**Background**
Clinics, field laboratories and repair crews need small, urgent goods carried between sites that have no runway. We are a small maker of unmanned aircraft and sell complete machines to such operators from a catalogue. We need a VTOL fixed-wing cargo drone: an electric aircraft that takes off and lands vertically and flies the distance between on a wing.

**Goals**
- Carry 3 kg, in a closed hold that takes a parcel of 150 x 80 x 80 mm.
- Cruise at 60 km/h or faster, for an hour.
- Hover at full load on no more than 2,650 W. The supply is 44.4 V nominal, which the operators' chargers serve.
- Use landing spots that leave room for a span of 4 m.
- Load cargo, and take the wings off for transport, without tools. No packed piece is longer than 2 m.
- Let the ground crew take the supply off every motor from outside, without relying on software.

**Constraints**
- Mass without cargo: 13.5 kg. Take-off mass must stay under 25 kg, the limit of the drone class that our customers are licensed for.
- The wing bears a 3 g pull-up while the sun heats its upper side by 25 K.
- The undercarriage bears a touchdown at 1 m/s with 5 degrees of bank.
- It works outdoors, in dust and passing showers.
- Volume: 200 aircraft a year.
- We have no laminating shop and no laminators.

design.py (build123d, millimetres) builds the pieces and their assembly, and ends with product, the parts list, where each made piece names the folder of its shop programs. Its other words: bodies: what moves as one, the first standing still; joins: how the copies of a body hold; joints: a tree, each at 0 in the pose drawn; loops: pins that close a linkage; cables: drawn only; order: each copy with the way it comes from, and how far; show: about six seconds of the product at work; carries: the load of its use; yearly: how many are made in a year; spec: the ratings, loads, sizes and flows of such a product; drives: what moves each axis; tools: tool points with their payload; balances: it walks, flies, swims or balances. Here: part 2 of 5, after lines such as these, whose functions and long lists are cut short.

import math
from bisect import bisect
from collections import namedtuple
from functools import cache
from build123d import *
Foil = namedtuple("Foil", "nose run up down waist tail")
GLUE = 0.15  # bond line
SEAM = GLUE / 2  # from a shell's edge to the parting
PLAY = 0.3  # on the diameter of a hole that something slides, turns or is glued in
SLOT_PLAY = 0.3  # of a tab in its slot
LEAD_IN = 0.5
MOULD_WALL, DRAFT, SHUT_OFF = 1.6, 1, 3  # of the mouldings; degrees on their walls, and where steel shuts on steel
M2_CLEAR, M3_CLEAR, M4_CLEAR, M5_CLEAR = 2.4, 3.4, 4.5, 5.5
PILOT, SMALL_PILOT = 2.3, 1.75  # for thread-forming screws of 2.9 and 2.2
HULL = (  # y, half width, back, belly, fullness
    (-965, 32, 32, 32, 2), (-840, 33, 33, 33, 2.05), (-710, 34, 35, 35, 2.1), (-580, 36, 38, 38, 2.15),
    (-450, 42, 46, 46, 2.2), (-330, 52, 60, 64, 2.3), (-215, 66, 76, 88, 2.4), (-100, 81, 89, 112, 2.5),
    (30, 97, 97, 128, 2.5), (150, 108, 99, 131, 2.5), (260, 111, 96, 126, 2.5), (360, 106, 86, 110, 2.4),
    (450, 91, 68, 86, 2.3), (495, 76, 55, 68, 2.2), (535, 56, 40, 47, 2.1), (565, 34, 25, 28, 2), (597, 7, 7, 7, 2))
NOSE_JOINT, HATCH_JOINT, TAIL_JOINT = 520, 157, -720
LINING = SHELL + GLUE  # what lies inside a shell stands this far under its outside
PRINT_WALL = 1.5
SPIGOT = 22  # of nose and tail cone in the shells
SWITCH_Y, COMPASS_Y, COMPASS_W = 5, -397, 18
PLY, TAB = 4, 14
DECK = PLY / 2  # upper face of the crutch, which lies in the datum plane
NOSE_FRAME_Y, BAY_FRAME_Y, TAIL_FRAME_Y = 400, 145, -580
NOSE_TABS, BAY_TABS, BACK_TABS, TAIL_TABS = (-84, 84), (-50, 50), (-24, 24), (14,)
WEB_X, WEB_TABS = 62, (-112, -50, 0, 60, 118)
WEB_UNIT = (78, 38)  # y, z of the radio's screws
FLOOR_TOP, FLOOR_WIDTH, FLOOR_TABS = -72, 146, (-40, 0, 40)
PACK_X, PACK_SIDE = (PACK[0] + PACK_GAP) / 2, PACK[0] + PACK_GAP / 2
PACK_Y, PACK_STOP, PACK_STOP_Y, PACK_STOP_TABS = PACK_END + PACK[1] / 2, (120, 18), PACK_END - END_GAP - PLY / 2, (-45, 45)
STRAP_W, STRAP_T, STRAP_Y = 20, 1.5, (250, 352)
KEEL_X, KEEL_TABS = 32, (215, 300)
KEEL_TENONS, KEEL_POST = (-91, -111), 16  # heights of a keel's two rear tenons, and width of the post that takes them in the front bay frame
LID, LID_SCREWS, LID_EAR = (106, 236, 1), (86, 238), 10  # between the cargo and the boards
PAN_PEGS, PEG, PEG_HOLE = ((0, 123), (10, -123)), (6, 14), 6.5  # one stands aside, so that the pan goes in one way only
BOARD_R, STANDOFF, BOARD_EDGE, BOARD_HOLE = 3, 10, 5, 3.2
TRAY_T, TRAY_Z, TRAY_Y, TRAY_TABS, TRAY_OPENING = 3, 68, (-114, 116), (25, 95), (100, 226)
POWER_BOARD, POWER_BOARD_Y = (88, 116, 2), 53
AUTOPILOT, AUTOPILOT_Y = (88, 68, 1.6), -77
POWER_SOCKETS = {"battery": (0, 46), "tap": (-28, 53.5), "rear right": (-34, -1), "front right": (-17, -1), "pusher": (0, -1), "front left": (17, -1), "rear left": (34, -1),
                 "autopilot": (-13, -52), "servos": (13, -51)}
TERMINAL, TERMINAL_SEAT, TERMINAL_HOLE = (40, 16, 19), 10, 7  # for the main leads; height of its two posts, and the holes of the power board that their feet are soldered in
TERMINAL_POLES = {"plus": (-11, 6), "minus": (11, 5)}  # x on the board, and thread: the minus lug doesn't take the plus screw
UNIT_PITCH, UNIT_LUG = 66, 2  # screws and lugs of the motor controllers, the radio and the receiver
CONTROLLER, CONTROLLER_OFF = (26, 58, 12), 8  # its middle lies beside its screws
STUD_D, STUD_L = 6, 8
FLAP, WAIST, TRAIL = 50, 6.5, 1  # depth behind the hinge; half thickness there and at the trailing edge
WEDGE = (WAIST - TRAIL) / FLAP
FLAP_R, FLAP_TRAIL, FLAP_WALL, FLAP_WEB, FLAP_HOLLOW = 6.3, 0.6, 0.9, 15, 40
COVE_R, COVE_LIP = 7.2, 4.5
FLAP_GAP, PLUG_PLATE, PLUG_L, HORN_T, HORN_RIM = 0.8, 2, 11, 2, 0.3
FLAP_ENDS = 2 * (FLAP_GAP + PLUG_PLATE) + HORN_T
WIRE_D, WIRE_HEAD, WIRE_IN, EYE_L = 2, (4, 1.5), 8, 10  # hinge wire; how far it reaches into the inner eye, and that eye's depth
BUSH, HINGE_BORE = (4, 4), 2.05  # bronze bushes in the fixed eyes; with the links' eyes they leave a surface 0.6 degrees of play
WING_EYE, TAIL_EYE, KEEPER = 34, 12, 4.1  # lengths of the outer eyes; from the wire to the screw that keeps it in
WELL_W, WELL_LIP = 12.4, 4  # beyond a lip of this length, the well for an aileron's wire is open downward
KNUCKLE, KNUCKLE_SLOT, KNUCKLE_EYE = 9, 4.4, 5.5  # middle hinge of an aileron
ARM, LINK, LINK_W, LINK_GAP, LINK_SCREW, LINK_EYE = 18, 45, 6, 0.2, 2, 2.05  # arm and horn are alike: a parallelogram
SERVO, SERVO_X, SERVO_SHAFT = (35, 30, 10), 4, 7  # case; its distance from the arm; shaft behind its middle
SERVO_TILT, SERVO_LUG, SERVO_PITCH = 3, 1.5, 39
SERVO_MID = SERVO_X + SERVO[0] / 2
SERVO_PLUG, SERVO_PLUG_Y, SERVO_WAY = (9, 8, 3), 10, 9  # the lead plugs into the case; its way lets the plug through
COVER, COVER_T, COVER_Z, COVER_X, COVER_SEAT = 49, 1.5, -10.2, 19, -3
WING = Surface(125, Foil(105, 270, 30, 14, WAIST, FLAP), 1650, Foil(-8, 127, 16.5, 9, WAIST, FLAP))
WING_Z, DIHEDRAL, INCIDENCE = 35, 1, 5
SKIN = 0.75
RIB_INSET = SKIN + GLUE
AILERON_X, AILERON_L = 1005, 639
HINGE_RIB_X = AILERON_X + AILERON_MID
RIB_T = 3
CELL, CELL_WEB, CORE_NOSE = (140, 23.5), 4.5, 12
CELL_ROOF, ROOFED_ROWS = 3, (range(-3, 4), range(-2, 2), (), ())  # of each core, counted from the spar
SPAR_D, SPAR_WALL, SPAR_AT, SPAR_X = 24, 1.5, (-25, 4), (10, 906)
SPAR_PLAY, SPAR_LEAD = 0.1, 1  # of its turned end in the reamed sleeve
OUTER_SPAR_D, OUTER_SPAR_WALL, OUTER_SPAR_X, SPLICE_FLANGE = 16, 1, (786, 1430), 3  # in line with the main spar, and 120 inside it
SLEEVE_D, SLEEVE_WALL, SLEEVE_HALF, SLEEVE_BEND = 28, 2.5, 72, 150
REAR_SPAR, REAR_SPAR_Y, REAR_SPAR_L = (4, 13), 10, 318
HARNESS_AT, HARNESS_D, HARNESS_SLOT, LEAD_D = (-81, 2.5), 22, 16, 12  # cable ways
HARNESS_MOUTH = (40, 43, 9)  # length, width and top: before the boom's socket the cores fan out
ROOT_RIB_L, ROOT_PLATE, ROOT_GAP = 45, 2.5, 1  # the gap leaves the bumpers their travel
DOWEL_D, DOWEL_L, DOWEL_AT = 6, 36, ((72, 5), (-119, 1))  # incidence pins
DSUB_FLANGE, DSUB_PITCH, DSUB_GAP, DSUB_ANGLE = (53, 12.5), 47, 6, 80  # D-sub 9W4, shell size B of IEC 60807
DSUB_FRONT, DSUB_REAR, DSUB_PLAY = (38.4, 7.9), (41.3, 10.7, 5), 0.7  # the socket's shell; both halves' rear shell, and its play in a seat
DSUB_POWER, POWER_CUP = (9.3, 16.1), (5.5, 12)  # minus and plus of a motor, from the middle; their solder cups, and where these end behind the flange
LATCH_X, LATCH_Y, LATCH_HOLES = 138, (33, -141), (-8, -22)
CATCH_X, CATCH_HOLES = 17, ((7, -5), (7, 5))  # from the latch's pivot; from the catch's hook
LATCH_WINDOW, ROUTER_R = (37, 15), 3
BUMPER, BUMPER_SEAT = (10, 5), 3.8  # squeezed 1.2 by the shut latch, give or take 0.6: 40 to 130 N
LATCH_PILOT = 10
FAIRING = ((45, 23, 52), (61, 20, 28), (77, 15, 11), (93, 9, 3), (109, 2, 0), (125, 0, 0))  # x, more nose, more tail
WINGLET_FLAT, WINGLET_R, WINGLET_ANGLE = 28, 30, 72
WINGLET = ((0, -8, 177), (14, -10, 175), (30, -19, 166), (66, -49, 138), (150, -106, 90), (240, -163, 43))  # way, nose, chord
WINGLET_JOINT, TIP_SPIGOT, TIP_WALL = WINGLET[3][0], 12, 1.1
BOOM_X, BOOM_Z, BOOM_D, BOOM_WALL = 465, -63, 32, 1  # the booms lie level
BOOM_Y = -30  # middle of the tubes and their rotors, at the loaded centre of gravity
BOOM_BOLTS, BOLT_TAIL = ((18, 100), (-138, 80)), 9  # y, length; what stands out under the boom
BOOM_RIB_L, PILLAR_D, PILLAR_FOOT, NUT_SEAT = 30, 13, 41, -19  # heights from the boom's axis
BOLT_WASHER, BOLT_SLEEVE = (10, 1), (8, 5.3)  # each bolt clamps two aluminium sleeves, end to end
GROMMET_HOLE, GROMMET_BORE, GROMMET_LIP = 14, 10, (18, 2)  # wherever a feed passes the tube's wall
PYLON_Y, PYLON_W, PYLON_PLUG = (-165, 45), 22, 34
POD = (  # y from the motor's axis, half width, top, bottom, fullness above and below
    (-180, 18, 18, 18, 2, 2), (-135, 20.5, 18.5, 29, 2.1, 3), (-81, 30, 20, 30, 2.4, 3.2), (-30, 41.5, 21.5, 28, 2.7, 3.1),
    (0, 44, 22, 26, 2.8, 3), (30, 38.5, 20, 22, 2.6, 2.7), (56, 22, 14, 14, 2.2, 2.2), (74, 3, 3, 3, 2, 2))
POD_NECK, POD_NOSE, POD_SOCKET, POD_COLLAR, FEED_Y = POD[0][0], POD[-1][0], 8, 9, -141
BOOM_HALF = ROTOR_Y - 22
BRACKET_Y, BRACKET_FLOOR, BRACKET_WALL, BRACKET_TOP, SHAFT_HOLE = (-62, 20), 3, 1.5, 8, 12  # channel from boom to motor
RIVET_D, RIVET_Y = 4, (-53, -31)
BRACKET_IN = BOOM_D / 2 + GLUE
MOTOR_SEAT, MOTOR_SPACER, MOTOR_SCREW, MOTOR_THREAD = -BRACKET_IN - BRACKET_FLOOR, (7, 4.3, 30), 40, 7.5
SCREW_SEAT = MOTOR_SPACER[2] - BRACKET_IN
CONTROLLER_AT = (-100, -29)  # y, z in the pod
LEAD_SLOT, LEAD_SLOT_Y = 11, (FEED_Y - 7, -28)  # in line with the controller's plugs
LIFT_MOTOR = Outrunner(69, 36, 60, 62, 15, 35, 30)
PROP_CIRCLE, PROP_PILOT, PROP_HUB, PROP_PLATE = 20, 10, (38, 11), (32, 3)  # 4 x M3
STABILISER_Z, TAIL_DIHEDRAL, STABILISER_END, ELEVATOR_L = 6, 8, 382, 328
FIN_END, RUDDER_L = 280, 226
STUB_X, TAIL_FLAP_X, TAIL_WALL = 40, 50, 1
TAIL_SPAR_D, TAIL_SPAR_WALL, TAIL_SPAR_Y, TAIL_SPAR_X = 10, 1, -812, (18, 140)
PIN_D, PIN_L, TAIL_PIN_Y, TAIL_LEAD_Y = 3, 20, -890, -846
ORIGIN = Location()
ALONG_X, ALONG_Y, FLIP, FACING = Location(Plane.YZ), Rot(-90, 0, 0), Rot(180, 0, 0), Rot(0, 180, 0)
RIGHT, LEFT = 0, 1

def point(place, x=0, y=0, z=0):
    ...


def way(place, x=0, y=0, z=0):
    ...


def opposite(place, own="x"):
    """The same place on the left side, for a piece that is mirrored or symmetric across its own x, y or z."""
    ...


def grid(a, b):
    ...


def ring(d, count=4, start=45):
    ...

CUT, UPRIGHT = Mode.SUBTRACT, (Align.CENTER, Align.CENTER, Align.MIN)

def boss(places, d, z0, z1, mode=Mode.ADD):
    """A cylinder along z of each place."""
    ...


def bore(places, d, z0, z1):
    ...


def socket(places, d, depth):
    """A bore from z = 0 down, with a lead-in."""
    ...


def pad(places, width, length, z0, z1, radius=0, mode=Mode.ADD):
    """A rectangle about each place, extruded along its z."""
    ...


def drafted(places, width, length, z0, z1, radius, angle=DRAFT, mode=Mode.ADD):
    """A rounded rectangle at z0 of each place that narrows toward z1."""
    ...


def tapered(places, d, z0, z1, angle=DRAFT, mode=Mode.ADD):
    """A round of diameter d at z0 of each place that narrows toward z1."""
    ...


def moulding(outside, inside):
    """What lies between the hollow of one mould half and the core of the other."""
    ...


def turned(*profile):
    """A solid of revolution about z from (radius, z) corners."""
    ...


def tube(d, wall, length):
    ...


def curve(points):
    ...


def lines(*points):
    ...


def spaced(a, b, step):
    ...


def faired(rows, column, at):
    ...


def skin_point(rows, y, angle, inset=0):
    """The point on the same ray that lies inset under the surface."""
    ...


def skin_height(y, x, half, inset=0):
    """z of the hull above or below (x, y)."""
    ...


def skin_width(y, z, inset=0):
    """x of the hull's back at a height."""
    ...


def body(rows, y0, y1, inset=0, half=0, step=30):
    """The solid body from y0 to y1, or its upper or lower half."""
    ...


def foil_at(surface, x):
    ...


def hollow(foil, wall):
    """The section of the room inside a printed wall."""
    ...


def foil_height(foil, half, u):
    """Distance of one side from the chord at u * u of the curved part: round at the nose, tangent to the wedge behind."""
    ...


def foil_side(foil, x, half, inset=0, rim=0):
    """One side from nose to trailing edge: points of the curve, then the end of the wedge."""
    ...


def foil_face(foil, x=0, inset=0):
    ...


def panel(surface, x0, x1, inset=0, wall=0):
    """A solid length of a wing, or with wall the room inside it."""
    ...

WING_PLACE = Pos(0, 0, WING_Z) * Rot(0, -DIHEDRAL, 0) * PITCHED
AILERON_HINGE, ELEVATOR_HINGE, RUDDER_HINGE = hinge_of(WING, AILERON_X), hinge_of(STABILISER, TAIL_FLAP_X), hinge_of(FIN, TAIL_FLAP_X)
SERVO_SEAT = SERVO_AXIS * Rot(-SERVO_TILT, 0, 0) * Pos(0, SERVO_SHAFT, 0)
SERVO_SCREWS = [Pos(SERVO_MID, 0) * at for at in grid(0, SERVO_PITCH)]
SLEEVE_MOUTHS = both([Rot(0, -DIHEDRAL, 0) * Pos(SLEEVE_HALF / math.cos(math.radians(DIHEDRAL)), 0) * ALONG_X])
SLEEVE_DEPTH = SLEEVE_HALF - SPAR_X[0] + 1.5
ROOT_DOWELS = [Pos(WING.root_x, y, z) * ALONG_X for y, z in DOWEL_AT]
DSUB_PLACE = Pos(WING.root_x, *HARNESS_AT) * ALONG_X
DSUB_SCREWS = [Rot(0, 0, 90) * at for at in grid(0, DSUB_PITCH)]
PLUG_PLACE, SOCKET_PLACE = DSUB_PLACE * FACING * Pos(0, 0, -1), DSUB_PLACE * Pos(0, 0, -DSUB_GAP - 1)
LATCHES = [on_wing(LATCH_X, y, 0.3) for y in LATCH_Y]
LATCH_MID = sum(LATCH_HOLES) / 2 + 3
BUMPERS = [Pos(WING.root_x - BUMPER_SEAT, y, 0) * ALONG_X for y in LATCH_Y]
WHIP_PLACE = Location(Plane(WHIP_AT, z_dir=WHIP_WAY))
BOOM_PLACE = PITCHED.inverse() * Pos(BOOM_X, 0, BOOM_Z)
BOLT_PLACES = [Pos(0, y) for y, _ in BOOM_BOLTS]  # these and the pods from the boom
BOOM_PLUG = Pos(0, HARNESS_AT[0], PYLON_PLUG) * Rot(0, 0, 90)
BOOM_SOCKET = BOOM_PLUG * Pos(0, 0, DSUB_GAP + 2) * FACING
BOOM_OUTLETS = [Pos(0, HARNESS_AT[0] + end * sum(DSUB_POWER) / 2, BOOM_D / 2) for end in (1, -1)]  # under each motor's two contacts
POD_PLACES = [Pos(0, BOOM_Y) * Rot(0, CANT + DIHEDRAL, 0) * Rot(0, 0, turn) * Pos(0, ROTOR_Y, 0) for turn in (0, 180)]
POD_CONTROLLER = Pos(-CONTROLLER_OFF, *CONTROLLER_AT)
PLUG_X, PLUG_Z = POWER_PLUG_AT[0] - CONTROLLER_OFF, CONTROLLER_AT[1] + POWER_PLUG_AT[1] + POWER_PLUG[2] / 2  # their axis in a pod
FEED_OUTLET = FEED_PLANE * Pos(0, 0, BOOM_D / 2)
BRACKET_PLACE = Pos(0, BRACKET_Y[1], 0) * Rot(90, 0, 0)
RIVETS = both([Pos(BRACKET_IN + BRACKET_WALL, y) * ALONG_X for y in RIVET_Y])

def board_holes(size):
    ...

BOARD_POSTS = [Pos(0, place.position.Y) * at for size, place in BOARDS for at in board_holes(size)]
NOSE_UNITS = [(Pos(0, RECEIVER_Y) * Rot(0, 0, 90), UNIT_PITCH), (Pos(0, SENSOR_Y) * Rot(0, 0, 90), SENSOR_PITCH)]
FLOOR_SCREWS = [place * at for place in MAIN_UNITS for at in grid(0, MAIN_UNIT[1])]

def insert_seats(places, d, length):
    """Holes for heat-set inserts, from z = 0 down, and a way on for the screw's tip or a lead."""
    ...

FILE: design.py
def make_crutch():
    """The deck from nose cone to tail cone; both shells are glued to its edge."""
    edge = [(skin_point(HULL, y, 0, LINING + 0.1).X, y) for y in spaced(TAIL_JOINT + SPIGOT + GLUE, NOSE_JOINT - SPIGOT - GLUE, 30)]
    tongue = [(skin_point(HULL, y, 0, LINING + PRINT_WALL + GLUE).X, y) for y in (TAIL_JOINT, edge[0][1])]  # in the tail cone's spigot
    slots = [(NOSE_FRAME_Y, NOSE_TABS), (BAY_FRAME_Y, BAY_TABS), (-BAY_FRAME_Y, BAY_TABS + BACK_TABS), (TAIL_FRAME_Y, (TAIL_TABS[0], -TAIL_TABS[0]))]
    with BuildPart() as crutch:
        with BuildSketch():
            with BuildLine():
                Spline(*edge)
                Polyline(edge[0], *tongue[::-1], *[(-x, y) for x, y in (*tongue, edge[0])])
                Spline(*[(-x, y) for x, y in edge])
                Polyline(edge[-1], (-edge[-1][0], edge[-1][1]))
            make_face()
            with Locations((0, (BAY_FRAME_Y + NOSE_FRAME_Y) / 2 + 6)):  # the batteries go down through it
                RectangleRounded(FLOOR_WIDTH, NOSE_FRAME_Y - BAY_FRAME_Y - 14, 5, mode=CUT)
            for y, width, length in ((-215, 84, 110), (-345, 62, 120), (-492, 48, 140), (-642, 40, 92)):  # lightening
                with Locations((0, y)):
                    RectangleRounded(width, length, 16, mode=CUT)
            RectangleRounded(*TRAY_OPENING, 4, mode=CUT)
            with Locations(*[(x, y) for y, tabs in slots for x in tabs]):
                Rectangle(TAB + SLOT_PLAY, PLY + SLOT_PLAY, mode=CUT)
            with Locations(*[(x, y) for x in (-WEB_X, WEB_X) for y in WEB_TABS]):
                Rectangle(PLY + SLOT_PLAY, TAB + SLOT_PLAY, mode=CUT)
            with Locations(*[place * at for place, pitch in NOSE_UNITS for at in grid(0, pitch)], *grid(*LID_SCREWS)):
                Circle(M3_CLEAR / 2, mode=CUT)
            with Locations(*PAN_PEGS):
                Circle(PEG_HOLE / 2, mode=CUT)
        extrude(amount=PLY / 2, both=True)
    return crutch.part


def make_avionics_tray():
    """Glued between the spar webs and, toward its rear end, to the back shell; both boards hang under it."""
    side = WEB_X - PLY / 2
    rear = [(min(skin_width(y, TRAY_Z + TRAY_T, LINING), side), y) for y in spaced(TRAY_Y[0], SPAR_AT[0], 15)]
    edge = [*(corner for corner, before in zip(rear, [(0, 0), *rear]) if before[0] < side), (side, TRAY_Y[1])]
    with BuildPart() as tray:
        with BuildSketch():
            Polygon(*edge, *[(-x, y) for x, y in edge[::-1]], align=None)
            with Locations(*[(x, y) for x in (-WEB_X, WEB_X) for y in TRAY_TABS]):
                Rectangle(PLY, TAB)
            with Locations(*BOARD_POSTS):
                Circle(M3_CLEAR / 2, mode=CUT)
            for y, width, length in ((POWER_BOARD_Y + 12, 62, 70), (SWITCH_Y - 12, 40, 50), (AUTOPILOT_Y, 56, 44)):  # lightening, and the switch's lead
                with Locations((0, y)):
                    RectangleRounded(width, length, 10, mode=CUT)
        extrude(amount=TRAY_T / 2, both=True)
    return tray.part


def make_battery_floor():
    length = NOSE_FRAME_Y - BAY_FRAME_Y
    with BuildPart() as floor:
        with BuildSketch() as floor_plan:
            with Locations((0, BAY_FRAME_Y + length / 2)):
                Rectangle(FLOOR_WIDTH, length - PLY)
            chamfer(floor_plan.vertices().group_by(Axis.Y)[-1], 10)
            with Locations(*[(x, y) for x in FLOOR_TABS for y in (BAY_FRAME_Y, NOSE_FRAME_Y)]):
                Rectangle(TAB, PLY)
            with Locations(*[(s * (PACK_SIDE + STRAP_T), y) for s in (-1, 1) for y in STRAP_Y]):
                RectangleRounded(4, STRAP_W + 3, 1, mode=CUT)
            with Locations(*[(s * (KEEL_X + 19), sum(STRAP_Y) / 2) for s in (-1, 1)]):  # lightening
                SlotOverall(70, 24, rotation=90, mode=CUT)
            with Locations((0, sum(STRAP_Y) / 2)):
                RectangleRounded(2 * KEEL_X - 24, 70, 10, mode=CUT)
            with Locations(*[(x, y) for x in (-KEEL_X, KEEL_X) for y in KEEL_TABS]):
                Rectangle(PLY + SLOT_PLAY, TAB + SLOT_PLAY, mode=CUT)
            with Locations(*[(x, PACK_STOP_Y) for x in PACK_STOP_TABS]):
                Rectangle(TAB + SLOT_PLAY, PLY + SLOT_PLAY, mode=CUT)
            with Locations(*FLOOR_SCREWS):
                Circle(M3_CLEAR / 2, mode=CUT)
        extrude(amount=PLY / 2, both=True)
    return floor.part


def make_keel():
    """Between battery floor and belly, it takes the legs' load to the frames at both ends: its x is the aircraft's y."""
    rear, front, top = BAY_FRAME_Y + PLY / 2, NOSE_FRAME_Y - PLY / 2, FLOOR_TOP - PLY
    belly = [(y, skin_height(y, KEEL_X + PLY / 2, -1, LINING)) for y in spaced(rear, front, 25)]
    with BuildPart() as keel:
        with BuildSketch():
            with BuildLine():
                Spline(*belly)
                Polyline(belly[-1], (front, top), (rear, top), belly[0])
            make_face()
            with Locations(*[(y, top + PLY / 2) for y in KEEL_TABS]):
                Rectangle(TAB, PLY)
            with Locations(*[(BAY_FRAME_Y, z) for z in KEEL_TENONS]):
                Rectangle(PLY, TAB)
            with Locations(*[(y, top) for y in STRAP_Y]):
                RectangleRounded(STRAP_W + 3, 4 * STRAP_T, 2, mode=CUT)
        extrude(amount=PLY / 2, both=True)
    return keel.part


def make_pack_stop():
    """Keeps the packs from sliding aft, as the nose frame does forward."""
    with BuildPart() as stop:
        with BuildSketch() as outline:
            Rectangle(*PACK_STOP, align=(Align.CENTER, Align.MIN))
            fillet(outline.vertices().group_by(Axis.Y)[-1], 6)
            with Locations(*[(x, -PLY / 2) for x in PACK_STOP_TABS]):
                Rectangle(TAB, PLY)
        extrude(amount=PLY / 2, both=True)
    return stop.part


def make_spar_web():
    """Stands on the crutch and carries the spar sleeve: its x is the aircraft's y."""
    end = BAY_FRAME_Y - PLY / 2
    top = [(y, skin_height(y, WEB_X + PLY / 2, 1, LINING)) for y in spaced(-end, end, 25)]
    spar, harness = (point(WING_PLACE, WEB_X, *at) for at in (SPAR_AT, HARNESS_AT))
    with BuildPart() as web:
        with BuildSketch():
            with BuildLine():
                Spline(*top)
                Polyline(top[-1], (end, DECK), (-end, DECK), top[0])
            make_face()
            with Locations(*[(y, 0) for y in WEB_TABS]):
                Rectangle(TAB, PLY)
            with Locations((spar.Y, spar.Z)):
                Circle(SLEEVE_D / 2 + GLUE, mode=CUT)
            with Locations((harness.Y, harness.Z)):
                Circle(HARNESS_D / 2 + 2, mode=CUT)
            with Locations(*[(y, TRAY_Z + TRAY_T / 2) for y in TRAY_TABS]):
                Rectangle(TAB + SLOT_PLAY, TRAY_T + SLOT_PLAY, mode=CUT)
            with Locations(WEB_UNIT):
                RectangleRounded(UNIT_PITCH - 16, 44, 10, mode=CUT)  # lightening
                with GridLocations(UNIT_PITCH, 0, 2, 1):
                    Circle(M3_CLEAR / 2, mode=CUT)
        extrude(amount=PLY / 2, both=True)
    return web.part


def make_spar_sleeve():
    """Takes both wings' spars and sets the dihedral; it is reamed and countersunk from both ends once it is bent."""
    rise = SLEEVE_HALF * math.tan(math.radians(DIHEDRAL))
    with BuildPart() as sleeve:
        with BuildLine(Plane.XZ) as path:
            FilletPolyline((-SLEEVE_HALF, rise), (0, 0), (SLEEVE_HALF, rise), radius=SLEEVE_BEND)
        with BuildSketch(Plane((-SLEEVE_HALF, 0, rise), z_dir=(SLEEVE_HALF, 0, -rise))):
            Circle(SLEEVE_D / 2)
            Circle(SLEEVE_D / 2 - SLEEVE_WALL, mode=CUT)
        sweep(path=path.line)
        bore(SLEEVE_MOUTHS, SPAR_D, -SLEEVE_DEPTH, 1)
        add([mouth * turned((0, -SPAR_LEAD - 1), (SPAR_D / 2 - 1, -SPAR_LEAD - 1), (SPAR_D / 2 + SPAR_LEAD + 0.5, 0.5), (0, 0.5)) for mouth in SLEEVE_MOUTHS], mode=CUT)
    return sleeve.part


def board(size):
    with BuildPart() as part:
        with BuildSketch():
            RectangleRounded(*size[:2], BOARD_R)
            with Locations(*board_holes(size)):
                Circle(BOARD_HOLE / 2, mode=CUT)
        extrude(amount=size[2])
    return part.part


def make_power_board():
    with BuildPart() as part:
        add(board(POWER_BOARD))
        bore([Pos(*POWER_SOCKETS["battery"]) * Pos(x, 0) for x, _ in TERMINAL_POLES.values()], TERMINAL_HOLE, 0, POWER_BOARD[2])
    return part.part


def make_autopilot_board():
    return board(AUTOPILOT)


# ================================================================ Control surfaces

def flap_outline(inset, end):
    """The section of a control surface, inset from its outside, from its round nose back to x = -end."""
    r = FLAP_R - inset
    slope = math.asin(FLAP_R / math.hypot(FLAP, FLAP_TRAIL)) - math.atan2(FLAP_TRAIL, FLAP)
    x, y, tip = -r * math.sin(slope), r * math.cos(slope), (r - end * math.sin(slope)) / math.cos(slope)
    with BuildSketch() as outline:
        with BuildLine():
            ThreePointArc((x, -y), (r, 0), (x, y))
            Polyline((x, y), (-end, tip), (-end, -tip), (x, -y))
        make_face()
    return outline.sketch


def flap(length):
    with BuildPart() as part:
        with BuildSketch():
            add(flap_outline(0, FLAP))
            add(flap_outline(FLAP_WALL, FLAP_HOLLOW), mode=CUT)
            with Locations((-FLAP_WEB - FLAP_WALL / 2, 0)):
                Rectangle(FLAP_WALL, 2 * (FLAP_R - WEDGE * FLAP_WEB) - FLAP_WALL)
        extrude(amount=length)
    return part.part


def make_aileron():
    """Two of these and the knuckle between them make one aileron."""
    return flap((AILERON_L - KNUCKLE) / 2)


def make_elevator():
    return flap(ELEVATOR_L)


def make_rudder():
    return flap(RUDDER_L)


def plug_shapes(eye=HINGE_BORE):
    with BuildPart() as outside:
        extrude(flap_outline(FLAP_WALL + SEAM, FLAP_WEB - SEAM), PLUG_L, dir=(0, 0, 1), taper=DRAFT)
        chamfer(outside.edges().group_by(Axis.Z)[-1], LEAD_IN)
        extrude(Pos(0, 0, -PLUG_PLATE) * flap_outline(0, FLAP), PLUG_PLATE, dir=(0, 0, 1), taper=DRAFT)
        drafted([Pos(-8.9, 0)], 9.2, 5.2, PLUG_L + 1, 0, 1.2, mode=CUT)
        add(funnel(), mode=CUT)
    r, back = eye / 2, -PLUG_PLATE
    return outside.part, turned((0, back - 1), (HINGE_BORE / 2 + LEAD_IN + 1, back - 1), (r, back + LEAD_IN + HINGE_BORE / 2 - r), (r, PLUG_L / 2), (0, PLUG_L / 2))


def funnel():
    """In a spigot's end: it leads the hinge wire into its bore."""
    return turned((0, PLUG_L - 8), (WIRE_D / 2 + 0.4, PLUG_L - 8), (3.3, PLUG_L + 1), (0, PLUG_L + 1))


def make_flap_plug():
    return moulding(*plug_shapes())


def make_aileron_knuckle():
    """Joins an aileron's halves round the eye of the hinge rib."""
    with BuildPart() as knuckle:
        extrude(flap_outline(0, FLAP), KNUCKLE / 2, both=True)
        extrude(flap_outline(FLAP_WALL + GLUE, FLAP_WEB - GLUE), KNUCKLE / 2 + PLUG_L, both=True)
        chamfer([edge for k in (0, -1) for edge in knuckle.edges().group_by(Axis.Z)[k]], LEAD_IN)
        pad([ORIGIN], 2 * KNUCKLE_EYE + 2, 20, -KNUCKLE_SLOT / 2, KNUCKLE_SLOT / 2, mode=CUT)
        bore([ORIGIN], WIRE_D + PLAY, -KNUCKLE - PLUG_L, KNUCKLE + PLUG_L)
        add([turn * Pos(0, 0, KNUCKLE / 2) * funnel() for turn in (ORIGIN, FLIP)], mode=CUT)
    return knuckle.part


def hinge_wire(length, eye):
    """Its head bears on z = 0; drawn out from the tip, it frees the surface."""
    with BuildPart() as wire:
        boss([ORIGIN], WIRE_D, -(eye + length + FLAP_ENDS + WIRE_IN), 0)
        chamfer(wire.edges().sort_by(Axis.Z)[0], LEAD_IN)
        boss([ORIGIN], WIRE_HEAD[0], 0, WIRE_HEAD[1])
    return wire.part


def make_aileron_wire():
    return hinge_wire(AILERON_L, WING_EYE)


def make_elevator_wire():
    return hinge_wire(ELEVATOR_L, TAIL_EYE)


def make_rudder_wire():
    return hinge_wire(RUDDER_L, TAIL_EYE)


def make_horn():
    """Keyed on the plug's spigot, between the plug and the surface."""
    with BuildPart() as horn:
        with BuildSketch():
            add(flap_outline(-HORN_RIM, FLAP_HOLLOW - 4))
            with Locations((0, -ARM)):
                Circle(3.5)
            Polygon((-13, -3), (-3, -ARM - 1.7), (3.1, -ARM + 1.5), (0, -10), (0, -3), align=None)  # its neck clears the cove's lip
            add(flap_outline(FLAP_WALL, FLAP_WEB), mode=CUT)
        extrude(amount=HORN_T / 2, both=True)
        bore([Pos(0, -ARM)], LINK_SCREW, -HORN_T, HORN_T)
    return horn.part


def make_pushrod():
    with BuildPart() as rod:
        with BuildSketch():
            SlotCenterToCenter(LINK, LINK_W)
            with GridLocations(LINK, 0, 2, 1):
                Circle(LINK_EYE / 2, mode=CUT)
        extrude(amount=HORN_T / 2, both=True)
    return rod.part


def cover_shapes():
    """Its posts clamp the servo's lugs; the slot is long enough for a left or a right servo."""
    with BuildPart() as outside:
        pad([Pos(COVER_X, 0)], COVER, COVER, COVER_Z, COVER_Z + COVER_T, 4)
        tapered(SERVO_SCREWS, 7.8, COVER_Z + COVER_T, -SERVO_LUG / 2)
    with BuildPart() as inside:
        tapered(SERVO_SCREWS, 5.1, COVER_Z - 1, COVER_SEAT)
        boss(SERVO_SCREWS, M2_CLEAR, COVER_Z, 0)
        pad([ORIGIN], HORN_T + 1.4, 36, COVER_Z - 1, 0, 1.5)
    return outside.part, inside.part


def make_servo_cover():
    return moulding(*cover_shapes())


def servo_box(hinge):
    """What stands round a servo inside a wing."""
    seat = hinge * SERVO_SEAT
    with BuildPart() as box:
        pad([seat * Pos(COVER_X, 0)], COVER + 4, COVER + 4, -20, COVER_Z + COVER_T + 1.7, 5)
        pad([seat * Pos(COVER_X, 0)], COVER + 2, SERVO[1] + 4, -10, 20, 2)
        pad([seat * Pos(SERVO_MID, 0)], 12, COVER + 2, -10, 20, 2)
    return box.part


def servo_pocket(hinge):
    seat = hinge * SERVO_SEAT
    pad([seat * Pos(COVER_X, 0)], COVER + 0.6, COVER + 0.6, -20, COVER_Z + COVER_T + 0.1, 4.3, CUT)
    pad([seat * Pos(COVER_X, 0)], COVER - 1, SERVO[1] + 1, -12, SERVO[2] / 2 + 0.4, 1, CUT)
    pad([seat * Pos(SERVO_MID, 0)], 8.6, COVER - 1, -12, SERVO_LUG / 2, 1, CUT)
    bore([seat * at for at in SERVO_SCREWS], SMALL_PILOT, 0, 7.2)
    bore([seat * Pos(0, SERVO_PLUG_Y, 0) * ALONG_X], SERVO_WAY, -14, 0)  # the lead, toward the root


def flap_room(hinge, x0, x1):
    """Cuts the cove that a control surface swings in."""
    bore([hinge * ALONG_X], 2 * COVE_R, x0, x1)
    pad([hinge * Pos((x0 + x1) / 2, COVE_LIP - 50)], x1 - x0, 100, -20, 20, mode=CUT)


def behind(hinge, y):
    """Cuts away all that lies aft of y ahead of a hinge line."""
    pad([hinge * Pos(0, y - 100)], 3000, 200, -40, 40, mode=CUT)


def inner_eye(hinge):
    bore([hinge * ALONG_X], WIRE_D + LEAD_IN, -EYE_L, 0)
    socket([hinge * ALONG_X], BUSH[0] + GLUE, BUSH[1])


def wire_seat(length, eye):
    """From a hinge: where the wire's head bears, z pointing outboard."""
    return Pos(length + FLAP_ENDS + eye, 0) * ALONG_X


KEEPER_SEAT = Pos(KEEPER, 0, WIRE_HEAD[1] + 0.2)  # from the wire's seat


def outer_eye(hinge, length, eye):
    """The wire's bore, and a well for its head, for a pick to lift it by, and for the screw whose head laps over it."""
    seat = hinge * wire_seat(length, eye)
    bore([seat], WIRE_D + PLAY, -eye - 1, 1)
    socket([seat * Pos(0, 0, -eye) * FLIP], BUSH[0] + GLUE, BUSH[1])
    pad([seat * Pos(-1.2, 0)], WIRE_HEAD[0] + 2.8, WIRE_HEAD[0] + 0.6, 0, 30, 2.2, CUT)
    bore([seat * KEEPER_SEAT], 6.4, 0, 30)
    bore([seat * KEEPER_SEAT], PILOT, -8, 1)


# ================================================================ Wing

def wing_skin(half):
    sections = []
    for x in (WING.root_x + SEAM, WING.tip_x - SEAM):
        outer, inner = (foil_side(foil_at(WING, x), x, half, inset, SEAM) for inset in (0, SKIN))
        sections.append(Face(Wire([curve(outer[:-1]), *lines(outer[-2], outer[-1], inner[-1], inner[-2]), curve(inner[-2::-1]), *lines(inner[0], outer[0])])))
    with BuildPart() as skin:
        loft(sections, ruled=True)
        pad([AILERON_HINGE * Pos(AILERON_L, COVE_LIP - 50)], 2 * AILERON_L, 100, -20, 20, ROUTER_R, CUT)
        for place, width, length, radius in skin_windows(half):
            pad([place], width, length, -40, 40, radius, CUT)
        for place, d in skin_holes(half):
            bore([place], d, -40, 40)
    return skin.part


def through_skin(place, half):
    """Where the z of a place on the boom passes the upper or lower skin, seen square to the wing."""
    start, up, foil = point(BOOM_PLACE * place), way(BOOM_PLACE, z=1), foil_at(WING, BOOM_X)
    height = half * foil_height(foil, half, math.sqrt((foil.nose - place.position.Y) / foil.run))
    return Pos(BOOM_X, start.Y + up.Y * (height - start.Z) / up.Z)


def skin_windows(half):
    """Place, width, length and corner radius of the routed windows: latch pads above, the servo cover and the boom's plug below."""
    if half > 0:
        return [(Pos(LATCH_X - LATCH_MID, y), *LATCH_WINDOW, ROUTER_R) for y in LATCH_Y]
    middle = point(SERVO_SEAT, COVER_X, 0, COVER_Z)
    return [(AILERON_HINGE * Pos(middle.X, middle.Y), COVER + 1, COVER + 1, 4.5),
            (through_skin(BOOM_PLUG, half), DSUB_FLANGE[1] + 3.5, DSUB_FLANGE[0] + 4, ROUTER_R)]


def skin_holes(half):
    return [(through_skin(at, half), BOLT_WASHER[0] + 1 if half > 0 else PILLAR_D + 3) for at in BOLT_PLACES]


@cache
def make_right_upper_skin():
    return wing_skin(1)


def make_left_upper_skin():
    return mirror(make_right_upper_skin(), Plane.YZ)


@cache
def make_right_lower_skin():
    return wing_skin(-1)


def make_left_lower_skin():
    return mirror(make_right_lower_skin(), Plane.YZ)


def make_rib_f():
    """The plywood rib with the aileron's middle hinge, lying flat: its x is the wing's y"""
    foil = foil_at(WING, HINGE_RIB_X + RIB_T / 2)
    with BuildPart() as part:
        with BuildSketch():
            add(Plane.YZ.to_local_coords(foil_face(foil, 0, RIB_INSET)))
            with Locations((foil.nose - foil.run - 50, 0)):
                Rectangle(100, 40, mode=CUT)
            with Locations((foil.nose - foil.run, 0)):
                Circle(KNUCKLE_EYE)
                Circle((WIRE_D + PLAY) / 2, mode=CUT)
            with Locations(SPAR_AT):
                Circle((OUTER_SPAR_D + PLAY) / 2, mode=CUT)
        extrude(amount=RIB_T / 2, both=True)
    return part.part


# The foam cores between the ribs: from, to, and where they end ahead of the hinge line
SERVO_NOTCH = (AILERON_X + COVER + 3, -66)  # corner of the servo box

CORES = ((WING.root_x + ROOT_RIB_L, BOOM_X - BOOM_RIB_L / 2, -FLAP / 2), (BOOM_X + BOOM_RIB_L / 2, AILERON_X - 15, -FLAP / 2),
         (AILERON_X, HINGE_RIB_X - RIB_T / 2, REAR_SPAR_Y + REAR_SPAR[0] / 2 + GLUE),
         (HINGE_RIB_X + RIB_T / 2, WING.tip_x - TIP_SPIGOT, REAR_SPAR_Y + REAR_SPAR[0] / 2 + GLUE))


def core_rear(k, x):
    return foil_at(WING, x).nose - foil_at(WING, x).run + CORES[k][2]


def core_cells(k, roofed):
    """Middle, length and width of a core's cells: those under a roof, or those right through it."""
    x0, x1 = CORES[k][0] + PLAY, CORES[k][1] - PLAY
    count, cells = math.ceil((x1 - x0) / CELL[0]), []
    length = (x1 - x0 - CELL_WEB) / count
    for column in range(count):
        for row in range(-6, 5):
            a, b, y = x0 + CELL_WEB + column * length, x0 + (column + 1) * length, SPAR_AT[0] + row * (CELL[1] + CELL_WEB)
            y0, y1 = max(y - CELL[1] / 2, core_rear(k, b) + CELL_WEB), min(y + CELL[1] / 2, foil_at(WING, b).nose - CORE_NOSE)
            if k == 2 and y0 < SERVO_NOTCH[1] + CELL_WEB:
                a = max(a, SERVO_NOTCH[0] + CELL_WEB)
            if y1 - y0 > 8 and (row in ROOFED_ROWS[k]) == roofed:
                cells.append((Pos((a + b) / 2, (y0 + y1) / 2), b - a, y1 - y0))
    return cells


def core_cell(place, length, width, roofed=False):
    """A cell right through a core is narrowest at the parting; one under a roof widens downward all the way."""
    with BuildPart() as cell:
        for z in (-32, 32) if roofed else (-32, 0, 32):
            more = (-z if roofed else abs(z)) * math.tan(math.radians(DRAFT))
            with BuildSketch(Plane(place).offset(z)):
                RectangleRounded(length + 2 * more, width + 2 * more, 3 + more)
        loft(ruled=True)
    return cell.part


@cache
def core_hollows(k):
    """What is open to the underside only: the roofed cells, and the slots by which a core drops over its spar and cables.
    Above the parting the slots lean more, for their steel runs on past the core's ends and shuts on the other half."""
    x0, x1, _ = CORES[k]
    end, lean = min(x1, OUTER_SPAR_X[1]) + 10, math.radians(SHUT_OFF)
    ways = [(SPAR_AT, SPAR_D + PLAY), (HARNESS_AT, (HARNESS_SLOT, LEAD_D)[k])] if k < 2 else [(SPAR_AT, OUTER_SPAR_D + PLAY)]
    with BuildPart() as hollows:
        if ROOFED_ROWS[k]:
            add([core_cell(*cell, roofed=True) for cell in core_cells(k, True)])
            add(Pos(0, 0, -CELL_ROOF) * panel(WING, x0 - 1, x1 + 1, RIB_INSET), mode=Mode.INTERSECT)
        with BuildSketch(Plane.YZ.offset(x0 - 5)):
            for (y, z), d in ways:
                r = d / 2
                waist = r / math.cos(lean) + z * math.tan(lean)
                flank = ((r * math.cos(lean), z + r * math.sin(lean)), (waist, 0), (waist + 20 * math.tan(math.radians(DRAFT)), -20))
                ahead, aft = ([(y + s * across, high) for across, high in flank] for s in (1, -1))
                with BuildLine():
                    ThreePointArc(aft[0], (y, z + r), ahead[0])
                    Polyline(*ahead, *aft[::-1])
                make_face()
        extrude(amount=end - x0 + 10)
        split(bisect_by=Plane((end, 0, 0), z_dir=(-1, 0, -math.tan(lean))))
        if k == 0:
            drafted([Pos(x1 + 5 - HARNESS_MOUTH[0] / 2, HARNESS_AT[0])], *HARNESS_MOUTH[:2], -20, HARNESS_MOUTH[2], 3, SHUT_OFF)
    return hollows.part


@cache
def core(k):
    """A grid of foam webs that carries both skins, and whose solid nose backs their seam."""
    x0, x1 = CORES[k][0] + PLAY, CORES[k][1] - PLAY
    corner = [(x0, SERVO_NOTCH[1]), SERVO_NOTCH, (SERVO_NOTCH[0], core_rear(k, SERVO_NOTCH[0]))] if k == 2 else [(x0, core_rear(k, x0))]
    with BuildPart() as foam:
        with BuildSketch(mode=Mode.PRIVATE) as plan:
            Polygon(*corner, (x1, core_rear(k, x1)), (x1, WING.root.nose), (x0, WING.root.nose), align=None)
        narrow = offset(plan.sketch, -32 * math.tan(math.radians(DRAFT)), kind=Kind.INTERSECTION, mode=Mode.PRIVATE)
        loft([Pos(0, 0, -32) * narrow, plan.sketch, Pos(0, 0, 32) * narrow], ruled=True)
        add(panel(WING, x0 - 1, x1 + 1, RIB_INSET), mode=Mode.INTERSECT)
        add([core_cell(*cell) for cell in core_cells(k, False)], mode=CUT)
        add(core_hollows(k), mode=CUT)
    return foam.part


def make_right_root_core():
    return core(0)


def make_left_root_core():
    return mirror(core(0), Plane.YZ)


def make_right_middle_core():
    return core(1)


def make_left_middle_core():
    return mirror(core(1), Plane.YZ)


def make_right_outer_core():
    return core(2)


def make_left_outer_core():
    return mirror(core(2), Plane.YZ)


def make_right_tip_core():
    return core(3)


def make_left_tip_core():
    return mirror(core(3), Plane.YZ)


def make_main_spar():
    """Its end is turned to the sleeve's bore, with a lead-in."""
    r, inner, fit, length = SPAR_D / 2, SPAR_D / 2 - SPAR_WALL, (SPAR_D - SPAR_PLAY) / 2, SPAR_X[1] - SPAR_X[0]
    return turned((inner, 0), (fit - SPAR_LEAD, 0), (fit, 2 * SPAR_LEAD), (fit, SLEEVE_DEPTH), (r, SLEEVE_DEPTH + 2), (r, length), (inner, length))


def make_spar_splice():
    """Bush that is glued into the main spar and round the outer one"""
    r, inner, length = SPAR_D / 2 - SPAR_WALL - GLUE, OUTER_SPAR_D / 2 + GLUE, SPAR_X[1] - OUTER_SPAR_X[0]
    end, flange = length + SPLICE_FLANGE, SPAR_D / 2 - LEAD_IN
    return turned((inner - 1.5, -2), (r - LEAD_IN, -2), (r, LEAD_IN - 2), (r, length), (flange, length), (flange, end),
                  (inner + LEAD_IN, end), (inner, end - LEAD_IN), (inner, 0), (inner - 1.5, 0))


def make_outer_spar():
    return tube(OUTER_SPAR_D, OUTER_SPAR_WALL, OUTER_SPAR_X[1] - OUTER_SPAR_X[0])


def make_rear_spar():
    with BuildPart() as spar:
        Box(*REAR_SPAR, REAR_SPAR_L, align=UPRIGHT)
    return spar.part


def dsub_shell(place, length, width, z0, z1, mode=Mode.ADD):
    """The D of a shell about a place, its long side toward -y."""
    r = width / 4
    with BuildSketch(Plane(place).offset(z0)) as outline:
        Trapezoid(length + 2 * r * (1 / math.tan(math.radians(DSUB_ANGLE / 2)) - 1), width, DSUB_ANGLE)
        fillet(outline.vertices(), r)
    extrude(outline.sketch, z1 - z0, dir=way(place, z=1), mode=mode)


def dsub_seat(place, depth=0, beyond=0.5):
    """For a D-sub whose flange lies on z = 0 of place, sunk by depth: a cut-out that goes beyond its rear shell, and a way on for the cups and their cores."""
    if depth:
        pad([place], DSUB_FLANGE[0] + 0.8, DSUB_FLANGE[1] + 0.8, 0, depth + 1, 1, CUT)
    dsub_shell(place, DSUB_REAR[0] + DSUB_PLAY, DSUB_REAR[1] + DSUB_PLAY, -DSUB_REAR[2] - beyond, 1, CUT)
    pad([place], 2 * DSUB_POWER[1] + POWER_CUP[0] + 2, POWER_CUP[0] + 2, -POWER_CUP[1] - 2, 0, 3, CUT)
    bore([place * at for at in DSUB_SCREWS], PILOT, -12, 1)


@cache
def make_right_root_rib():
    """Carries the spar, the incidence pins, the plug and the latches"""
    x0, x1, spar = WING.root_x, WING.root_x + ROOT_RIB_L, Pos(WING.root_x, *SPAR_AT) * ALONG_X
    pads = [latch * Pos(LATCH_MID, 0) for latch in LATCHES]
    with BuildPart() as room:
        add(panel(WING, x0 + ROOT_PLATE, x1 + 1, wall=RIB_INSET + 1.3))
        bore([spar], SPAR_D + 4, 0, 30)
        pad([spar], 3, 60, 0, 30, mode=CUT)
        bore(ROOT_DOWELS, DOWEL_D + 6, 0, DOWEL_L / 2 + 2)
        pad([DSUB_PLACE], DSUB_FLANGE[0] + 3, DSUB_FLANGE[1] + 3, 0, 11, mode=CUT)
        pad(pads, 60, 10, -LATCH_PILOT - 1.5, 5, mode=CUT)
    with BuildPart() as part:
        add(panel(WING, x0, x1, RIB_INSET))
        pad(pads, LATCH_WINDOW[0] - 1.5, LATCH_WINDOW[1] - 1.5, -3, 0, ROUTER_R)
        add(room.part, mode=CUT)
        socket([spar * FLIP], SPAR_D + PLAY, ROOT_RIB_L + 1)
        socket([at * FLIP for at in ROOT_DOWELS], DOWEL_D + PLAY, DOWEL_L / 2)
        dsub_seat(PLUG_PLACE, 1)
        bore([latch * Pos(x, 0) for latch in LATCHES for x in LATCH_HOLES], PILOT, -LATCH_PILOT, 1)
    return part.part


def make_left_root_rib():
    return mirror(make_right_root_rib(), Plane.YZ)


def bolt_seat(length):
    """Height over the boom's axis of the face that the washer under a boom bolt's head bears on."""
    return NUT_SEAT + length - BOLT_TAIL - BOLT_WASHER[1]


@cache
def make_right_boom_rib():
    """Takes the boom's two bolts into the spar; the socket for the boom's plug stands on a plinth under it"""
    x0, x1 = BOOM_X - BOOM_RIB_L / 2, BOOM_X + BOOM_RIB_L / 2
    spar, bolts, plug = Pos(x0, *SPAR_AT) * ALONG_X, [BOOM_PLACE * at for at in BOLT_PLACES], BOOM_PLACE * BOOM_SOCKET
    with BuildPart() as web:  # it goes round the outboard side of the socket, whose cores turn inboard
        pad([Pos(BOOM_X, 0)], 3, 600, -40, 40)
        pad([plug], DSUB_FLANGE[0] + 4, DSUB_FLANGE[1] + 3, -50, 0, 2)
        pad([plug * Pos(0, 3.5)], DSUB_REAR[0] - 1, DSUB_FLANGE[1] + 3, -50, 0, 2, CUT)
    with BuildPart() as room:
        add(panel(WING, x0 - 1, x1 + 1, wall=RIB_INSET + PRINT_WALL))
        add(web.part, mode=CUT)
        bore([spar], SPAR_D + 4, -2, BOOM_RIB_L + 2)
        bore(bolts, PILLAR_D + 2, 0, 110)
    with BuildPart() as part:
        add(panel(WING, x0, x1, RIB_INSET))
        pad([plug], DSUB_FLANGE[0] + 2, DSUB_FLANGE[1] + 2, -10, 0, ROUTER_R)
        add(room.part, mode=CUT)
        socket([spar * FLIP], SPAR_D + PLAY, BOOM_RIB_L + 1)
        for at, (_, length) in zip(bolts, BOOM_BOLTS):
            boss([at], PILLAR_D, PILLAR_FOOT, bolt_seat(length))
            socket([at * Pos(0, 0, PILLAR_FOOT) * FLIP], BOLT_SLEEVE[0] + PLAY, 60)
            bore([at], BOLT_WASHER[0] + 0.6, bolt_seat(length), 110)
        dsub_seat(plug, beyond=2 * PRINT_WALL)  # right through the rib's wall
        bore([Pos(BOOM_X, HARNESS_AT[0], HARNESS_AT[1] + 3) * ALONG_X], SERVO_WAY + 1, 0, BOOM_RIB_L)  # the aileron's lead goes on
    return part.part


def make_left_boom_rib():
    return mirror(make_right_boom_rib(), Plane.YZ)


@cache
def make_right_servo_rib():
    """Rib with the aileron's servo box and inner hinge eye"""
    spar = Pos(AILERON_X, *SPAR_AT) * ALONG_X
    with BuildPart() as part:
        add(servo_box(AILERON_HINGE))
        boss([spar], OUTER_SPAR_D + 5, -14, -1)
        pad([AILERON_HINGE * Pos(-4, 60)], 3, 300, -30, 30)
        pad([AILERON_HINGE * Pos(-6.5, -15)], 13, 60, -30, 30)
        add(panel(WING, AILERON_X - 20, AILERON_X + 60, RIB_INSET), mode=Mode.INTERSECT)
        servo_pocket(AILERON_HINGE)
        inner_eye(AILERON_HINGE)
        bore([spar], OUTER_SPAR_D + PLAY, -20, 70)
    return part.part


def make_left_servo_rib():
    return mirror(make_right_servo_rib(), Plane.YZ)


def winglet_place(run):
    """At a distance run along the winglet: level, round the bend, then up."""
    turn = min(max(run - WINGLET_FLAT, 0) / WINGLET_R, math.radians(WINGLET_ANGLE))
    return Pos(WING.tip_x + min(run, WINGLET_FLAT), 0, WINGLET_R) * Rot(0, -math.degrees(turn), 0) * Pos(max(run - WINGLET_FLAT - WINGLET_R * turn, 0), 0, -WINGLET_R)


def winglet_sections(start, end, wall=0, frame=ORIGIN):
    sections = []
    for run in spaced(start, end, 11):
        tip, k = WING.tip, faired(WINGLET, 2, run) / WINGLET[0][2]
        foil = Foil(faired(WINGLET, 1, run), tip.run * k, tip.up * k, tip.down * k, WEDGE * FLAP * k + max(TRAIL * k, 0.5), FLAP * k)
        sections.append(frame.inverse() * winglet_place(run) * foil_face(hollow(foil, wall) if wall else foil))
    return sections


WINGLET_PLACE = winglet_place(WINGLET_JOINT)


@cache
def make_right_wing_tip():
    """Closes the wing, holds the aileron's hinge wire and bends up to the winglet."""
    well = AILERON_HINGE * wire_seat(AILERON_L, WING_EYE) * Pos(1.4, 0)
    with BuildPart() as room:
        loft(winglet_sections(4, WINGLET_JOINT - 3, TIP_WALL))
        pad([well], 15, 14, -WING_EYE - 5, 30, mode=CUT)
    with BuildPart() as spigot:
        extrude(foil_face(WING.tip, WING.tip_x + 0.5, RIB_INSET), TIP_SPIGOT, dir=-way(AILERON_HINGE, x=1))
        behind(AILERON_HINGE, REAR_SPAR_Y + 4)
    with BuildPart() as tongue:
        loft(winglet_sections(WINGLET_JOINT - 0.2, WINGLET_JOINT + TIP_SPIGOT, TIP_WALL + SEAM))
    with BuildPart() as tip:
        loft(winglet_sections(0, WINGLET_JOINT))
        add([spigot.part, tongue.part])
        add(room.part, mode=CUT)
        pad([Pos(WING.tip_x, -62, 1.6) * ALONG_X], 70, 11, -TIP_SPIGOT - 1, 6, 5, CUT)
        pad([WINGLET_PLACE * Pos(0, -106, 1.4) * ALONG_X], 60, 8, -5, TIP_SPIGOT + 1, 3.5, CUT)
        flap_room(AILERON_HINGE, 0, AILERON_L + FLAP_ENDS)
        outer_eye(AILERON_HINGE, AILERON_L, WING_EYE)
        pad([well * Pos(0, -5)], WELL_W, 10, WELL_LIP, 30, mode=CUT)
    return tip.part


def make_left_wing_tip():
    return mirror(make_right_wing_tip(), Plane.YZ)


@cache
def make_right_winglet():
    """Lies flat, x along its height."""
    length = WINGLET[-1][0]
    with BuildPart() as winglet:
        loft(winglet_sections(WINGLET_JOINT + SEAM, length, frame=WINGLET_PLACE))
        loft(winglet_sections(WINGLET_JOINT - 0.2, length - 30, TIP_WALL, frame=WINGLET_PLACE), mode=CUT)
    return winglet.part


def make_left_winglet():
    return mirror(make_right_winglet(), Plane.YZ)


@cache
def make_right_root_fairing():
    """The wing's stub on the fuselage, with the catches, the socket and the whip antenna's seat."""
    root, x1 = WING.root, WING.root_x - ROOT_GAP
    foils = [(min(x, x1), root._replace(nose=root.nose + nose, run=root.run + nose + tail)) for x, nose, tail in FAIRING]
    spar, catches = Pos(x1, *SPAR_AT) * ALONG_X, [latch * Pos(CATCH_X, 0) for latch in LATCHES]
    dowels = [at * Pos(0, 0, -ROOT_GAP) for at in ROOT_DOWELS]
    pads = [catch * Pos(CATCH_HOLES[0][0] - 2, 0) for catch in catches]
    with BuildPart() as flange:  # glued to the shell
        add(WING_PLACE.inverse() * body(HULL, -320, 160, -GLUE - PRINT_WALL, 1))
        pad([Pos(0, -14, HARNESS_AT[1]) * ALONG_X], 190, 22, 0, x1, 10, CUT)
    with BuildPart() as room:
        loft([foil_face(hollow(foil, PRINT_WALL), x - 1) for x, foil in foils])
        add(flange.part, mode=CUT)
        split(bisect_by=Plane.YZ.offset(x1 - ROOT_PLATE), keep=Keep.BOTTOM)
        bore([spar], SPAR_D + 5, -90, 0)
        bore(dowels, DOWEL_D + 6, -DOWEL_L / 2 - 3, 0)
        pad([DSUB_PLACE], DSUB_FLANGE[0] + 4, DSUB_FLANGE[1] + 4, -DSUB_GAP - 11, 0, mode=CUT)
        pad(pads, 17, 18, -LATCH_PILOT - 1.5, 5, mode=CUT)
        bore(BUMPERS, BUMPER[0] + 4, -2, BUMPER_SEAT)
    with BuildPart() as fairing:
        loft([foil_face(foil, x) for x, foil in foils])
        pad(pads, 15, 20, -3, 0, 2)
        add(room.part, mode=CUT)
        boss([WHIP_PLACE], 13, -STUD_L - 4, 0)
        add(WING_PLACE.inverse() * body(HULL, -320, 160, -GLUE, 1), mode=CUT)
        socket([spar], SPAR_D + PLAY, 90)
        socket(dowels, DOWEL_D + PLAY, DOWEL_L / 2 + 1)
        dsub_seat(SOCKET_PLACE, DSUB_GAP + 1)
        bore([catch * Pos(*at) for catch in catches for at in CATCH_HOLES], PILOT, -LATCH_PILOT, 1)
        bore(BUMPERS, BUMPER[0] + 1, 0, BUMPER[1])
        insert_seats([WHIP_PLACE], STUD_D, STUD_L)
    return fairing.part


def make_left_root_fairing():
    return mirror(make_right_root_fairing(), Plane.YZ)


# ================================================================ Booms

def boom_holes(side):
    """Place (z pointing out), diameter and depth of each hole in a boom: for sleeves, grommets and rivets."""
    pods = [opposite(pod) if side == LEFT else pod for pod in POD_PLACES]
    return [*((at * Pos(0, 0, BOOM_D / 2), BOLT_SLEEVE[0] + 0.2, BOOM_D + 3) for at in BOLT_PLACES),
            *((at, GROMMET_HOLE, 10) for at in (*BOOM_OUTLETS, *(pod * FEED_OUTLET for pod in pods))),
            *((pod * at, RIVET_D + 0.1, 6) for pod in pods for at in RIVETS)]


def boom_tube(side):
    """Its ends and holes are deburred, inside and out."""
    with BuildPart() as boom:
        with BuildSketch(Plane(Pos(0, BOOM_Y) * ALONG_Y)):
            Circle(BOOM_D / 2)
            Circle(BOOM_D / 2 - BOOM_WALL, mode=CUT)
        extrude(amount=BOOM_HALF, both=True)
        for place, d, depth in boom_holes(side):
            bore([place], d, -depth, 1)
    return boom.part


def make_right_boom():
    return boom_tube(RIGHT)


def make_left_boom():
    return boom_tube(LEFT)


def make_pylon():
    """A hollow saddle, glued to the boom and round its sleeves; the boom's plug stands in it, and mates as the bolts draw it up"""
    middle, length, foot, top = [Pos(0, sum(PYLON_Y) / 2)], PYLON_Y[1] - PYLON_Y[0], BOOM_D / 4, -BOOM_Z
    with BuildPart() as room:
        pad(middle, PYLON_W - 2 * PRINT_WALL, length - 2 * PRINT_WALL, foot, top, PYLON_W / 2 - 1 - PRINT_WALL)
        bore([ALONG_Y], BOOM_D + 2 * (GLUE + PRINT_WALL), -BOOM_HALF, BOOM_HALF)
        bore(BOLT_PLACES, PILLAR_D, 0, PILLAR_FOOT)
        pad(BOLT_PLACES, PYLON_W, 3, 0, PILLAR_FOOT, mode=CUT)
        pad([BOOM_PLUG], DSUB_FLANGE[0] + 4, PYLON_W, -10, 0, mode=CUT)
    with BuildPart() as pylon:
        pad(middle, PYLON_W, length, foot, top, PYLON_W / 2 - 1)
        bore([ALONG_Y], BOOM_D + 2 * GLUE, -BOOM_HALF, BOOM_HALF)
        add(room.part, mode=CUT)
        add(BOOM_PLACE.inverse() * Pos(BOOM_X - 20, 0) * Solid.extrude(foil_face(foil_at(WING, BOOM_X - PYLON_W / 2), 0, -PLAY), (40, 0, 0)), mode=CUT)
        split(bisect_by=Plane(BOOM_PLACE.inverse()), keep=Keep.BOTTOM)
        socket([at * Pos(0, 0, PILLAR_FOOT) for at in BOLT_PLACES], BOLT_SLEEVE[0] + PLAY, PILLAR_FOOT)
        for turn in (0, 180):  # the left boom's plug stands the other way round
            dsub_seat(BOOM_PLUG * Rot(0, 0, turn))
        pad([BOOM_PLUG], sum(DSUB_POWER) + GROMMET_LIP[0] + 1, PYLON_W - 2 * PRINT_WALL, -PYLON_PLUG, -10, GROMMET_LIP[0] / 2, CUT)
    return pylon.part


def bracket_holes():
    """Place (z pointing out), diameter and depth of each hole, in the bracket's own frame."""
    seat = Pos(0, 0, MOTOR_SEAT) * FLIP
    holes = [*((seat * at, M4_CLEAR) for at in ring(LIFT_MOTOR.circle)), (seat, SHAFT_HOLE), *((at, RIVET_D + 0.1) for at in RIVETS)]
    return [(BRACKET_PLACE.inverse() * place, d, BRACKET_FLOOR + 3) for place, d in holes]


def bracket_stock():
    with BuildPart() as channel:
        with BuildSketch() as section:
            with Locations((0, MOTOR_SEAT)):
                Rectangle(2 * (BRACKET_IN + BRACKET_WALL), BRACKET_TOP - MOTOR_SEAT, align=(Align.CENTER, Align.MIN))
            with Locations((0, -BRACKET_IN)):
                Rectangle(2 * BRACKET_IN, BOOM_D, align=(Align.CENTER, Align.MIN), mode=CUT)
            fillet(section.vertices(), 0.4)
        extrude(amount=BRACKET_Y[1] - BRACKET_Y[0])
    return channel.part


def make_motor_bracket():
    """A length of channel, glued and riveted to the boom's end; the motor is screwed under it and sheds heat into it"""
    with BuildPart() as bracket:
        add(bracket_stock())
        for place, d, depth in bracket_holes():
            bore([place], d, -depth, 1)
    return bracket.part


def drafted_end(y, ahead, half):
    """Cuts a half body off at y, with a face that leans away from the parting; the side ahead (1) or behind (-1) stays."""
    split(bisect_by=Plane((0, y, 0), z_dir=(0, ahead, -half * math.tan(math.radians(SHUT_OFF)))))


def pod_room(half):
    """The inside of a pod's shell, with the seat of the boom in its neck."""
    shoulder = POD_NECK + POD_SOCKET
    with BuildPart() as room:
        add(body(POD, shoulder - 4, POD_NOSE - 3, MOULD_WALL, step=10))
        drafted_end(shoulder, 1, half)
        drafted_end(POD_NOSE - 4, -1, half)
        boss([ALONG_Y], BOOM_D + GLUE, POD_NECK - 2, shoulder + 10)
    return room.part


def pod_top_shapes():
    """A fairing: its collars are glued round the motor's spacers, and take no part of the screws' force."""
    screws, r = ring(LIFT_MOTOR.circle), MOTOR_SPACER[0] / 2 + GLUE
    with BuildPart() as outside:
        add(body(POD, POD_NECK - 2, POD_NOSE, half=1, step=10))
        drafted_end(POD_NECK, 1, 1)
        tapered(screws, 8.4, 30, SCREW_SEAT, mode=CUT)
    with BuildPart() as inside:
        add(pod_room(1))
        add([at * turned((0, POD_COLLAR), (r + 1.4, POD_COLLAR), (r + 2.1, 30), (0, 30)) for at in screws], mode=CUT)
        tapered(screws, 2 * r, POD_COLLAR - 1, SCREW_SEAT + 1, 0.7)
    return outside.part, inside.part


def pod_bottom_shapes():
    """A slot runs from the feed's grommet to the motor's opening: the controller goes in and out with both its leads on, and the motor with its own."""
    lugs = [POD_CONTROLLER * at for at in grid(0, UNIT_PITCH)]
    with BuildPart() as outside:
        add(body(POD, POD_NECK - 2, POD_NOSE, half=-1, step=10))
        drafted_end(POD_NECK, 1, -1)
        tapered(lugs, 6.6, 8, 0)
        drafted([POD_CONTROLLER], 11, UNIT_PITCH + 11, -10, 0, 3.5, mode=CUT)
    with BuildPart() as inside:
        add(pod_room(-1))
        drafted([POD_CONTROLLER], 11 + 2 * MOULD_WALL, UNIT_PITCH + 11 + 2 * MOULD_WALL, -10, MOULD_WALL, 3.5 + MOULD_WALL, mode=CUT)
        tapered(lugs, 6, 0, 9.5, mode=CUT)
        tapered(lugs, PILOT + 0.15, 10.5, -1, 0.7)
        tapered([ORIGIN], LIFT_MOTOR.d + 4, -12, -32)
        drafted([Pos(0, *CONTROLLER_AT)], CONTROLLER[0] + 1.6, CONTROLLER[1] + 1.6, 12, -6, 2.5, DRAFT)
        drafted([Pos(PLUG_X, sum(LEAD_SLOT_Y) / 2, CONTROLLER_AT[1])], LEAD_SLOT, LEAD_SLOT_Y[1] - LEAD_SLOT_Y[0], 12, -6, 4)
    return outside.part, inside.part


def make_pod_top():
    return moulding(*pod_top_shapes())


def make_pod_bottom():
    return moulding(*pod_bottom_shapes())


def make_propeller_plate():
    with BuildPart() as plate:
        with BuildSketch():
            Circle(PROP_PLATE[0] / 2)
            Circle(PROP_PILOT / 2, mode=CUT)
            with Locations(*ring(PROP_CIRCLE)):
                Circle(M3_CLEAR / 2, mode=CUT)
        extrude(amount=PROP_PLATE[1] / 2, both=True)
    return plate.part


# ================================================================ Tail

TAIL_SPAR_PLACE, TAIL_PIN_PLACE, TAIL_LEAD_PLACE = (Pos(STUB_X, y, 0) * ALONG_X for y in (TAIL_SPAR_Y, TAIL_PIN_Y, TAIL_LEAD_Y))
